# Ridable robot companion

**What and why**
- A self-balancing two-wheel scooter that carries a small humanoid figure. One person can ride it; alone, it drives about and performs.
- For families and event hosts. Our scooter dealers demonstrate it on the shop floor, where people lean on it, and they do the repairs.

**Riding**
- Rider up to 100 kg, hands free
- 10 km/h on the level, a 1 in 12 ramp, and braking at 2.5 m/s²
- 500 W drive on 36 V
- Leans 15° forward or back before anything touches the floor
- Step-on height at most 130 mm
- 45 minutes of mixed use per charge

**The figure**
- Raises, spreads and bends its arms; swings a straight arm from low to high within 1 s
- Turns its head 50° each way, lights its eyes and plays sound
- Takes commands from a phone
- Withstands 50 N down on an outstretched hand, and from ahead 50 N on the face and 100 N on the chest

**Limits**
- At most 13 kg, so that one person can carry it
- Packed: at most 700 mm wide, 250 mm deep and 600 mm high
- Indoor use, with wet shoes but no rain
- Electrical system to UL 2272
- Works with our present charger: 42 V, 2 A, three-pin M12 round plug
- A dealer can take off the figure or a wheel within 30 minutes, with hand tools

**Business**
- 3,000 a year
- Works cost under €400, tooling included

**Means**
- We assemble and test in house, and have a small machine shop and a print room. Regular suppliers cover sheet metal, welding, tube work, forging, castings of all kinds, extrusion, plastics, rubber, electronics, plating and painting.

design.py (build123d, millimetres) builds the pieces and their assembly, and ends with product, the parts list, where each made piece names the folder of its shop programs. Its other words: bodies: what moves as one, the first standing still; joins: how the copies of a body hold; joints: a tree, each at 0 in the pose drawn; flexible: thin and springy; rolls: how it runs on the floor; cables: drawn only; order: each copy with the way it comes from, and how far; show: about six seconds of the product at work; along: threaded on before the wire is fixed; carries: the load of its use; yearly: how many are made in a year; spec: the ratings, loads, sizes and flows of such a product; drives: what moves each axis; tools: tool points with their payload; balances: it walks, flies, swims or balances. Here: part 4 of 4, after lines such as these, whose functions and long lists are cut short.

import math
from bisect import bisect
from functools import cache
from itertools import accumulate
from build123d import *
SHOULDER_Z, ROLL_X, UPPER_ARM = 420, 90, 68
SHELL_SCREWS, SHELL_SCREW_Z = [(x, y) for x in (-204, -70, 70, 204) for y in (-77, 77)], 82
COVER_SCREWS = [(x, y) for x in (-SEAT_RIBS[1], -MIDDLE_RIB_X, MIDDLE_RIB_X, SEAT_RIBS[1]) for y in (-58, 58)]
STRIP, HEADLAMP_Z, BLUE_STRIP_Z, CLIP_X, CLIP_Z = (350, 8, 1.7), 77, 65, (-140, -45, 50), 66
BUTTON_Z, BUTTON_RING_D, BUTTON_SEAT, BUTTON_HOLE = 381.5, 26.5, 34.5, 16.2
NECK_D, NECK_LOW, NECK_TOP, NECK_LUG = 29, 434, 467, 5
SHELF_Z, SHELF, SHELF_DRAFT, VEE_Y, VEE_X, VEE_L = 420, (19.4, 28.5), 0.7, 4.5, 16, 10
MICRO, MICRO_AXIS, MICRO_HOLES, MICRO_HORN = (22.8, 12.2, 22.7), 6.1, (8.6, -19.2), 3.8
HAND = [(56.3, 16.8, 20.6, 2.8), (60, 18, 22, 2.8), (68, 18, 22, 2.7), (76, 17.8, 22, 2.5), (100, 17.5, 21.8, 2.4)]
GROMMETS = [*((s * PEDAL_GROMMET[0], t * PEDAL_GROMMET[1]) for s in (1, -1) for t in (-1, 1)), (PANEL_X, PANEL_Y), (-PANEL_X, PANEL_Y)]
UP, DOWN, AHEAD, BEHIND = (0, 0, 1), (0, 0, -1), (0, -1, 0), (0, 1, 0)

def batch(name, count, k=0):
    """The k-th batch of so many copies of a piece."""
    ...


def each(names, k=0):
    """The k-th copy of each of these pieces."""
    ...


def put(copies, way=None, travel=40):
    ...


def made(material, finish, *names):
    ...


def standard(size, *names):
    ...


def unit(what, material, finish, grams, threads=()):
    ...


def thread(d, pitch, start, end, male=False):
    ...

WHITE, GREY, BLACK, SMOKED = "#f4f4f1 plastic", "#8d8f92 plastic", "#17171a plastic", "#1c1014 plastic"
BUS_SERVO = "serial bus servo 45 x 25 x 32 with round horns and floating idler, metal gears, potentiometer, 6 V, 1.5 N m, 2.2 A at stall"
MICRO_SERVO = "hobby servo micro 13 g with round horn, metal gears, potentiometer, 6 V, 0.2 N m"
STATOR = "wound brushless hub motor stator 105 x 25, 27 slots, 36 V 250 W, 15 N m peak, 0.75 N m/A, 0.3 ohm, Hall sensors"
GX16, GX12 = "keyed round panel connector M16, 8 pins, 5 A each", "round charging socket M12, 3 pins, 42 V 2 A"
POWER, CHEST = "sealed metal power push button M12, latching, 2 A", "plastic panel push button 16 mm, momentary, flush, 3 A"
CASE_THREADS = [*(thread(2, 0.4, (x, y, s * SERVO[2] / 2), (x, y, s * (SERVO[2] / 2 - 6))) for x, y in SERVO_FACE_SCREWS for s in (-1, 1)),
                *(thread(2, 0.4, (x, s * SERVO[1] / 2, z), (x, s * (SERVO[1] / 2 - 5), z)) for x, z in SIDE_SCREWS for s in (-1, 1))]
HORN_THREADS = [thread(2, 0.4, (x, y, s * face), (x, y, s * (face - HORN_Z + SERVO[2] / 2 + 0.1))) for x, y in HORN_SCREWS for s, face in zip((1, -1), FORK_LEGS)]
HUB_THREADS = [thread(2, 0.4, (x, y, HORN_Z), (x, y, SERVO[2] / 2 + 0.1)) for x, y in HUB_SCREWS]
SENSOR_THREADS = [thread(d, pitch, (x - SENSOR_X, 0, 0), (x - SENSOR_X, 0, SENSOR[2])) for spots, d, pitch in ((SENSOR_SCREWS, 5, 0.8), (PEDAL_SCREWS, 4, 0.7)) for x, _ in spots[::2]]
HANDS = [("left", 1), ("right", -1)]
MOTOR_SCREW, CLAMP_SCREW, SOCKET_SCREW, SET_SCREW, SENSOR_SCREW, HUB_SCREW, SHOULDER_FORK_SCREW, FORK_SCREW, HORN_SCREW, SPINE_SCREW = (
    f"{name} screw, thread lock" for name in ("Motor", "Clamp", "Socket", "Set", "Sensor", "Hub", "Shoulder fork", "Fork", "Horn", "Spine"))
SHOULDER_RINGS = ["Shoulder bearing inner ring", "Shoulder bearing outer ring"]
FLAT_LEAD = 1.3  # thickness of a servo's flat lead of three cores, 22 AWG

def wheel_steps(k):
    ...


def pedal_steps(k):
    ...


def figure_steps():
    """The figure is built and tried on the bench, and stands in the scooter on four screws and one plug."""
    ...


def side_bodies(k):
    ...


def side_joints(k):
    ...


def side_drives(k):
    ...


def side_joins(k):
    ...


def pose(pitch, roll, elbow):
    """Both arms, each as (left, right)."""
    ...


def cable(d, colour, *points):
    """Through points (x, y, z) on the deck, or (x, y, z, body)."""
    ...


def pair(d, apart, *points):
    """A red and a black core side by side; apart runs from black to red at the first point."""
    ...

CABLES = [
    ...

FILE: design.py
    cable(FLAT_LEAD, "brown", (0, 6.1, 406), (0.5, 7.5, 400.5), (3, 5.5, 392.5), (7.5, 1, 383.5), (11, 2.5, 377), (18, 5.5, 372), (24.5, 11, 372.5), (26.5, 18, 372.5), (22.5, 29.5, 368.5), (18, 31, 375.5), (18.5, 29, 379.5), (19, 28.6, 380.4)),  # neck servo
    *pair(1.1, (-2, 0, 0), (10, 27.3, 425), (10, 31, 427.5), (9, 31, 432.5), (6.5, 21, 434), (3.5, 12.5, 428), (0, 8.5, 431.5, "head"), (-1, 7, 437.5, "head"), (0, 7, 450, "head"), (0, 2, 475, "head"), (0, -4, 490, "head"), (0, -12.7, 493.5, "head")),  # eyes
    *pair(1.1, (2, 0, 0), (-24, 27.3, 380.4), (-24, 29.5, 379), (-24.5, 31, 374.5), (-26.5, 23.5, 368), (-28, 10, 373), (-26, 0, 378.5), (-17, -6.5, 383), (-4.5, -6, 383), (-1, -9, 381.7), (0, -12.3, BUTTON_Z)),  # chest button
    *pair(1.1, (2, 0, 0), (24, 27.3, 425), (24, 31, 423), (23.5, 32, 415.5), (24, 26, 401), (23, 26, 387.5), (27, 26, 380), (26, 28, 366), (29.5, 18.5, 360), (29.5, 2, 360), (28.5, -11, 365.5), (20, -18, 369), (11, -20, 366), (6.5, -23.2, 360)),  # speaker
]

product = {
    "name": "Humanoid robot torso on a self-balancing two-wheel scooter",
    "yearly": 3000,
    "pieces": {
        **made("aluminium A380", "aluminium", "Frame", "Column socket", "Rotor shell", "Motor cover", "Stator carrier", "Chest chassis"),
        **made("alloy steel 42CrMo4", "blackened steel", "Axle"),
        **made("mild steel S235", "zinc steel", "Rotor ring"),
        **made("structural steel S355", "zinc steel", "Axle clamp", "Spine clamp", "Joint fork"),
        **made("aluminium 6061-T6", "aluminium", "Spine tube"),
        **made("aluminium 7075-T6", "aluminium", "Shoulder hub"),  # the fork pries on its thin flange and its M2 threads
        **made("aluminium 5052-H32", "aluminium", "Servo bracket"),
        **made("rubber NR", "black rubber", "Tyre"),
        **made("rubber EPDM", "black rubber", "Left pedal mat", "Right pedal mat"),
        **made("PA6-GF30", BLACK, "Left pedal tray", "Right pedal tray"),
        **made("PC-ABS", WHITE, "Top shell"),
        **made("PC-ABS", "#2a2c2e plastic", "Bottom cover"),
        # Lenses and windows are tinted and let their lamps shine through
        **made("PC", "#e4efff plastic", "Lamp lens"),
        **made("PC", "#1238e0 plastic", "Light strip"),
        **made("PC", "#e2502e plastic", "Pedal reflector"),
        **made("PC", "#ff2a14 plastic", "Eye lens"),
        **made("PC", SMOKED, "Display window", "Visor"),
        **made("PC", BLACK, "Button ring"),
        **made("ABS", WHITE, "Foot cover", "Column front", "Column back", "Breast plate", "Back plate", "Neck plate", "Face shell", "Head back", "Upper arm cover", "Forearm cover"),
        **made("ABS", GREY, "Knee cover", "Torso front", "Torso back", "Neck"),
        **made("ABS", "#aeb0b4 plastic", "Hand half A", "Hand half B", "Ear cap"),
        **made("ABS", BLACK, "Battery holder", "Servo sleeve", "Mouth", "Ear ring"),
        **made("FR4", "green", "Main board", "Display board", "Robot board", "Eye board"),
        **standard("BEARING 6202", "Shell bearing inner ring", "Shell bearing outer ring"),
        **standard("BEARING 6203", "Cover bearing inner ring", "Cover bearing outer ring"),
        **standard("BEARING 6903", *SHOULDER_RINGS),
        **standard("BEARING 6805", "Neck bearing inner ring", "Neck bearing outer ring"),
        **standard("ISO4762 M6x25", CLAMP_SCREW),
        **standard("ISO4762 M6x20", SOCKET_SCREW),
        **standard("ISO7380 M5x40", SPINE_SCREW),  # 1.5 N m, which the tube bears without flattening
        **standard("ISO7380 M5x12", SENSOR_SCREW),
        **standard("ISO4026 M6x10", SET_SCREW),  # the lower one bears on the spine, the upper one locks into its wall
        **standard("ISO7045 M4x10", MOTOR_SCREW, "Holder screw", "Cover screw", "Pedal screw"),
        **standard("ISO7045 M3x8", "Main board screw", "Converter screw"),
        **standard("ISO7045 M3x6", "Back screw"),
        **standard("ISO7045 M2x16", HUB_SCREW),
        **standard("ISO7045 M2x8", "Arm cover screw", "Robot board screw", "Shoulder servo screw", SHOULDER_FORK_SCREW),
        **standard("ISO7045 M2x6", "Bracket screw", HORN_SCREW),
        **standard("ISO7045 M2x5", "Neck servo screw", "Neck horn screw", FORK_SCREW),
        **standard("TAPPING 2.9x13", "Shell screw", "Neck screw"),
        **standard("TAPPING 2.9x9.5", "Neck plate screw", "Column screw", "Torso screw", "Head screw"),
        **standard("TAPPING 2.9x6.5", "Display screw"),
        **standard("TAPPING 2.2x6.5", "Eye board screw", "Ear screw"),
        "Eye LED": {"bought": "LED 5", "finish": "#ff2a14 plastic"},
        "Ear washer": unit("nylon washer 2.4 x 12 x 2", "PA6", WHITE, 0.25),
        "Lead bush": unit("nylon sleeve 5 x 6 x 7", "PA6", WHITE, 0.1),
        "Spine bush": unit("open rubber bushing for a 19 mm bore", "rubber", "black rubber", 0.5),
        "Lead grommet": unit("slit rubber grommet for a 7 mm hole, 7 x 4.5, 4 mm panel", "rubber", "black rubber", 0.3),
        "Shoulder lead clip": unit("coated steel P-clip for a 4.7 mm bundle, M2, 13 mm tongue", "steel", "black paint", 0.4),
        "Arm lead clip": unit("coated steel P-clip for a 4.7 mm bundle, M2, 5.6 mm tongue", "steel", "black paint", 0.25),
        "Bearing circlip": {**unit("bore circlip DIN 472 30 x 1.2, groove 31.4 x 1.3", "spring steel", "blackened steel", 2), "flexible": True},
        "Cable tie": unit("cable tie 2.5 x 100, nylon", "PA6", BLACK, 0.15),
        "Cable clip": unit("self-adhesive nylon cable clip 14 x 14, for a 5 mm bundle", "PA6", BLACK, 0.4),
        "Battery pad": unit("self-adhesive foam pad 110 x 70 x 3", "foam", "black rubber", 2.5),
        "Grommet": unit("push-in rubber grommet for a 20 mm hole, 20 x 15, 3 mm panel", "rubber", "black rubber", 1.6),
        "Shaft seal": unit("rotary shaft seal 17 x 30 x 7, type A, nbr", "rubber", "black rubber", 7.4),
        "Stator core": unit(STATOR, "electrical steel", "steel", 700),
        "Stator winding": unit(STATOR, "copper", "copper", 330),
        "Rotor magnet": unit("neodymium arc magnet N35, 25 x 10.5 x 3", "neodymium", "nickel", 5.8),
        "Pressure sensor": unit("strain gauge load cell, double-ended bending bar 120 x 16 x 10, 100 kg, full bridge, 1 mV/V", "aluminium", "aluminium", 45, SENSOR_THREADS),
        "Thermal pad": unit("self-adhesive thermal pad 84 x 14 x 2, 3 W/mK", "silicone", "#9aa4b4 plastic", 6),
        "Battery": unit("lithium-ion battery pack 36 V 4.4 Ah, 10S2P 18650 power cells, 0.1 ohm, 44 A lasting, with protection board (opens at 70 A and at 43 V) and thermistor", "cells in shrink sleeve", "#1f5fd0 plastic", 1000),
        "Converter": unit("potted DC-DC converter 36 V to 6 V, 15 A, with input fuse", "aluminium", BLACK, 55),
        "LED strip": unit("flexible LED strip, blue, 12 V 3 W, 350 x 8, self-adhesive", "silicone", "#4a7cff plastic", 7),
        "Headlamp strip": unit("flexible LED strip, white, 12 V 3 W, 350 x 8, self-adhesive", "silicone", "#f4f8ff plastic", 7),
        "Speaker": unit("mylar speaker 28 mm, 8 ohm, 1 W", "steel", "steel", 5),
        "Column connector": unit(GX16, "zinc alloy", "nickel", 9, [thread(16, 1, (0, 0, 0), (0, 0, 11.5), True)]),
        "Column connector nut": unit(GX16, "brass", "nickel", 1.5, [thread(16, 1, (0, 0, 0), (0, 0, 2))]),
        "Column plug": unit("keyed round cable plug M16, 8 pins, 5 A each", "zinc alloy", "nickel", 14, [thread(16, 1, (0, 0, 6), (0, 0, 11.6))]),
        "Charge socket": unit(GX12, "zinc alloy", "nickel", 5.8, [thread(12, 1, (0, 0, 0), (0, 0, 9.5), True)]),
        "Charge socket nut": unit(GX12, "brass", "nickel", 0.8, [thread(12, 1, (0, 0, 0), (0, 0, 2))]),
        "Power button": unit(POWER, "stainless steel 304", "stainless steel", 5.8, [thread(12, 0.75, (0, 0, 0), (0, 0, -12), True)]),
        "Power button nut": unit(POWER, "brass", "nickel", 1.1, [thread(12, 0.75, (0, 0, 0), (0, 0, 3))]),
        "Chest button": unit(CHEST, "PC", WHITE, 6, [thread(16, 1, (0, 0, 0), (0, 0, -15), True)]),
        "Chest button nut": unit(CHEST, "brass", "nickel", 2, [thread(16, 1, (0, 0, 0), (0, 0, 3))]),
        **{f"{joint} servo case": unit(BUS_SERVO, "PA6-GF30", BLACK, 48, CASE_THREADS) for joint in ("Shoulder", "Arm")},
        **{f"{joint} servo output": unit(BUS_SERVO, "aluminium", BLACK, 7, threads) for joint, threads in (("Shoulder", HUB_THREADS), ("Arm", HORN_THREADS))},
        "Neck servo case": unit(MICRO_SERVO, "PA6-GF30", BLACK, 12),
        "Neck servo output": unit(MICRO_SERVO, "aluminium", "aluminium", 1.5, [thread(2, 0.4, (s * MICRO_HORN, 0, NECK_LOW - SHELF_Z), (s * MICRO_HORN, 0, 10.5)) for s in (-1, 1)]),
    },
    "bodies": {
        "deck": ["Frame-1"], **side_bodies(0), **side_bodies(1),
        "head": [*each(["Neck servo output", "Neck bearing inner ring", "Neck", "Face shell", "Visor", "Eye lens", "Mouth", "Eye board", "Head back"]), *batch("Eye LED", 4),
                 *(copy for name in ("Neck horn screw", "Eye board screw", "Ear ring", "Ear cap", "Ear washer", "Ear screw", "Head screw", "Neck screw") for copy in batch(name, 2))]},
    "joins": [
        *side_joins(0), *side_joins(1), *([led, "Eye board-1", "solder"] for led in batch("Eye LED", 4)),
        *([*each([a, b]), "glue"] for a, b in (("Lamp lens", "Top shell"), ("Display window", "Top shell"), ("LED strip", "Frame"), ("Headlamp strip", "Frame"), ("Light strip", "Bottom cover"), ("Breast plate", "Torso front"),
                                               ("Back plate", "Torso back"), ("Speaker", "Torso front"), ("Visor", "Face shell"), ("Eye lens", "Visor"), ("Mouth", "Face shell"),
                                               ("Neck bearing outer ring", "Neck plate"), ("Neck bearing inner ring", "Neck"), ("Battery pad", "Frame"))),
        *([stuck, "Frame-1", "glue"] for stuck in batch("Thermal pad", 2) + batch("Cable clip", len(CLIP_X))), *([grommet, "Frame-1", "snap"] for grommet in batch("Grommet", len(GROMMETS))),
        ["Spine bush-1", "Spine tube-1", "press"]],
    "joints": [*side_joints(0), *side_joints(1), {"name": "neck", "type": "hinge", "on": "deck", "moves": "head", "at": [0, 0, NECK_LOW], "axis": [0, 0, 1], "range": [-60, 60]}],
    "drives": [*side_drives(0), *side_drives(1), {"joint": "neck", "by": ["Neck servo case-1", "Neck servo output-1"], "rated": 0.07, "peak": 0.2, "speed": 300}],
    "tools": [{"on": f"Hand half A-{k + 1}", "at": [s * (ROLL_X + UPPER_ARM + HAND[-1][0] - 1), 0, SHOULDER_Z], "payload_kg": 0} for k, (_, s) in enumerate(HANDS)],
    "balances": True,
    "rolls": {"along": [0, -1, 0], "wheels": [["left wheel", "Tyre-1"], ["right wheel", "Tyre-2"]]},
    "carries": [{"on": ["Left pedal mat-1", "Right pedal mat-1"], "newtons": 1000}],
    "cables": CABLES,
    "order": [
        put("Frame-1"), put(batch("Grommet", len(GROMMETS)), UP, 10), put(["Headlamp strip-1", "LED strip-1"], AHEAD, 20), put(batch("Cable clip", len(CLIP_X)), BEHIND, 20),
        put("Display board-1", UP, 10), put(batch("Display screw", 2), UP, 15), *wheel_steps(0), *wheel_steps(1),
        {"group": "top", "steps": [put("Top shell-1"), put("Display window-1", DOWN, 65), put("Lamp lens-1", DOWN, 25),
                                   put("Power button-1", UP, 35), put("Power button nut-1", DOWN), put("Charge socket-1", DOWN), put("Charge socket nut-1", UP, 15)]},
        put("@top", UP, 110), put(batch("Shell screw", len(SHELL_SCREWS)), DOWN), *pedal_steps(0), *pedal_steps(1),
        put(batch("Thermal pad", 2), DOWN), put("Main board-1", DOWN), put(batch("Main board screw", 4), DOWN), put("Converter-1", DOWN), put(batch("Converter screw", 2), DOWN),
        put("Battery pad-1", DOWN), put("Battery-1", DOWN), put("Battery holder-1", DOWN), put(batch("Holder screw", 4), DOWN),
        {"group": "figure", "steps": figure_steps()}, put("@figure", UP, 65), put(batch(SOCKET_SCREW, 4), DOWN), put("Column plug-1", DOWN, 15),
        {"group": "bottom", "steps": [put("Bottom cover-1"), put("Light strip-1", UP, 25)]},
        put("@bottom", DOWN, 80), put(batch("Cover screw", len(COVER_SCREWS)), DOWN)],
    "show": [
        {"light": True, "seconds": 0.4},
        {"move": {"roll": 250, "neck": 40, **pose((90, 90), (70, 70), (15, 15))}, "seconds": 1.5},
        {"move": {"neck": -40, **pose((-90, 90), (30, 70), (70, 15))}, "seconds": 1.2},
        {"move": {"neck": 0, **pose((-90, 20), (30, 70), (-20, 60))}, "seconds": 0.9},
        {"move": {"neck": 30, **pose((0, -90), (60, 30), (70, 70))}, "seconds": 1},
        {"move": {"roll": 0, "neck": 0, **pose((0, 0), (0, 0), (0, 0))}, "seconds": 1.3}],
    "spec": {"grams": 11000, "size": [599, None, 540], "volts": 36, "watts": 500, "use": "vehicle, indoor",
             "loads": [{"on": "Hand half A-1", "newtons": 50, "way": list(DOWN)}, {"on": "Face shell-1", "newtons": 50, "way": list(BEHIND)},
                       {"on": "Breast plate-1", "newtons": 100, "way": list(BEHIND)}, {"joint": "left wheel", "newton_metres": 15}]},
}
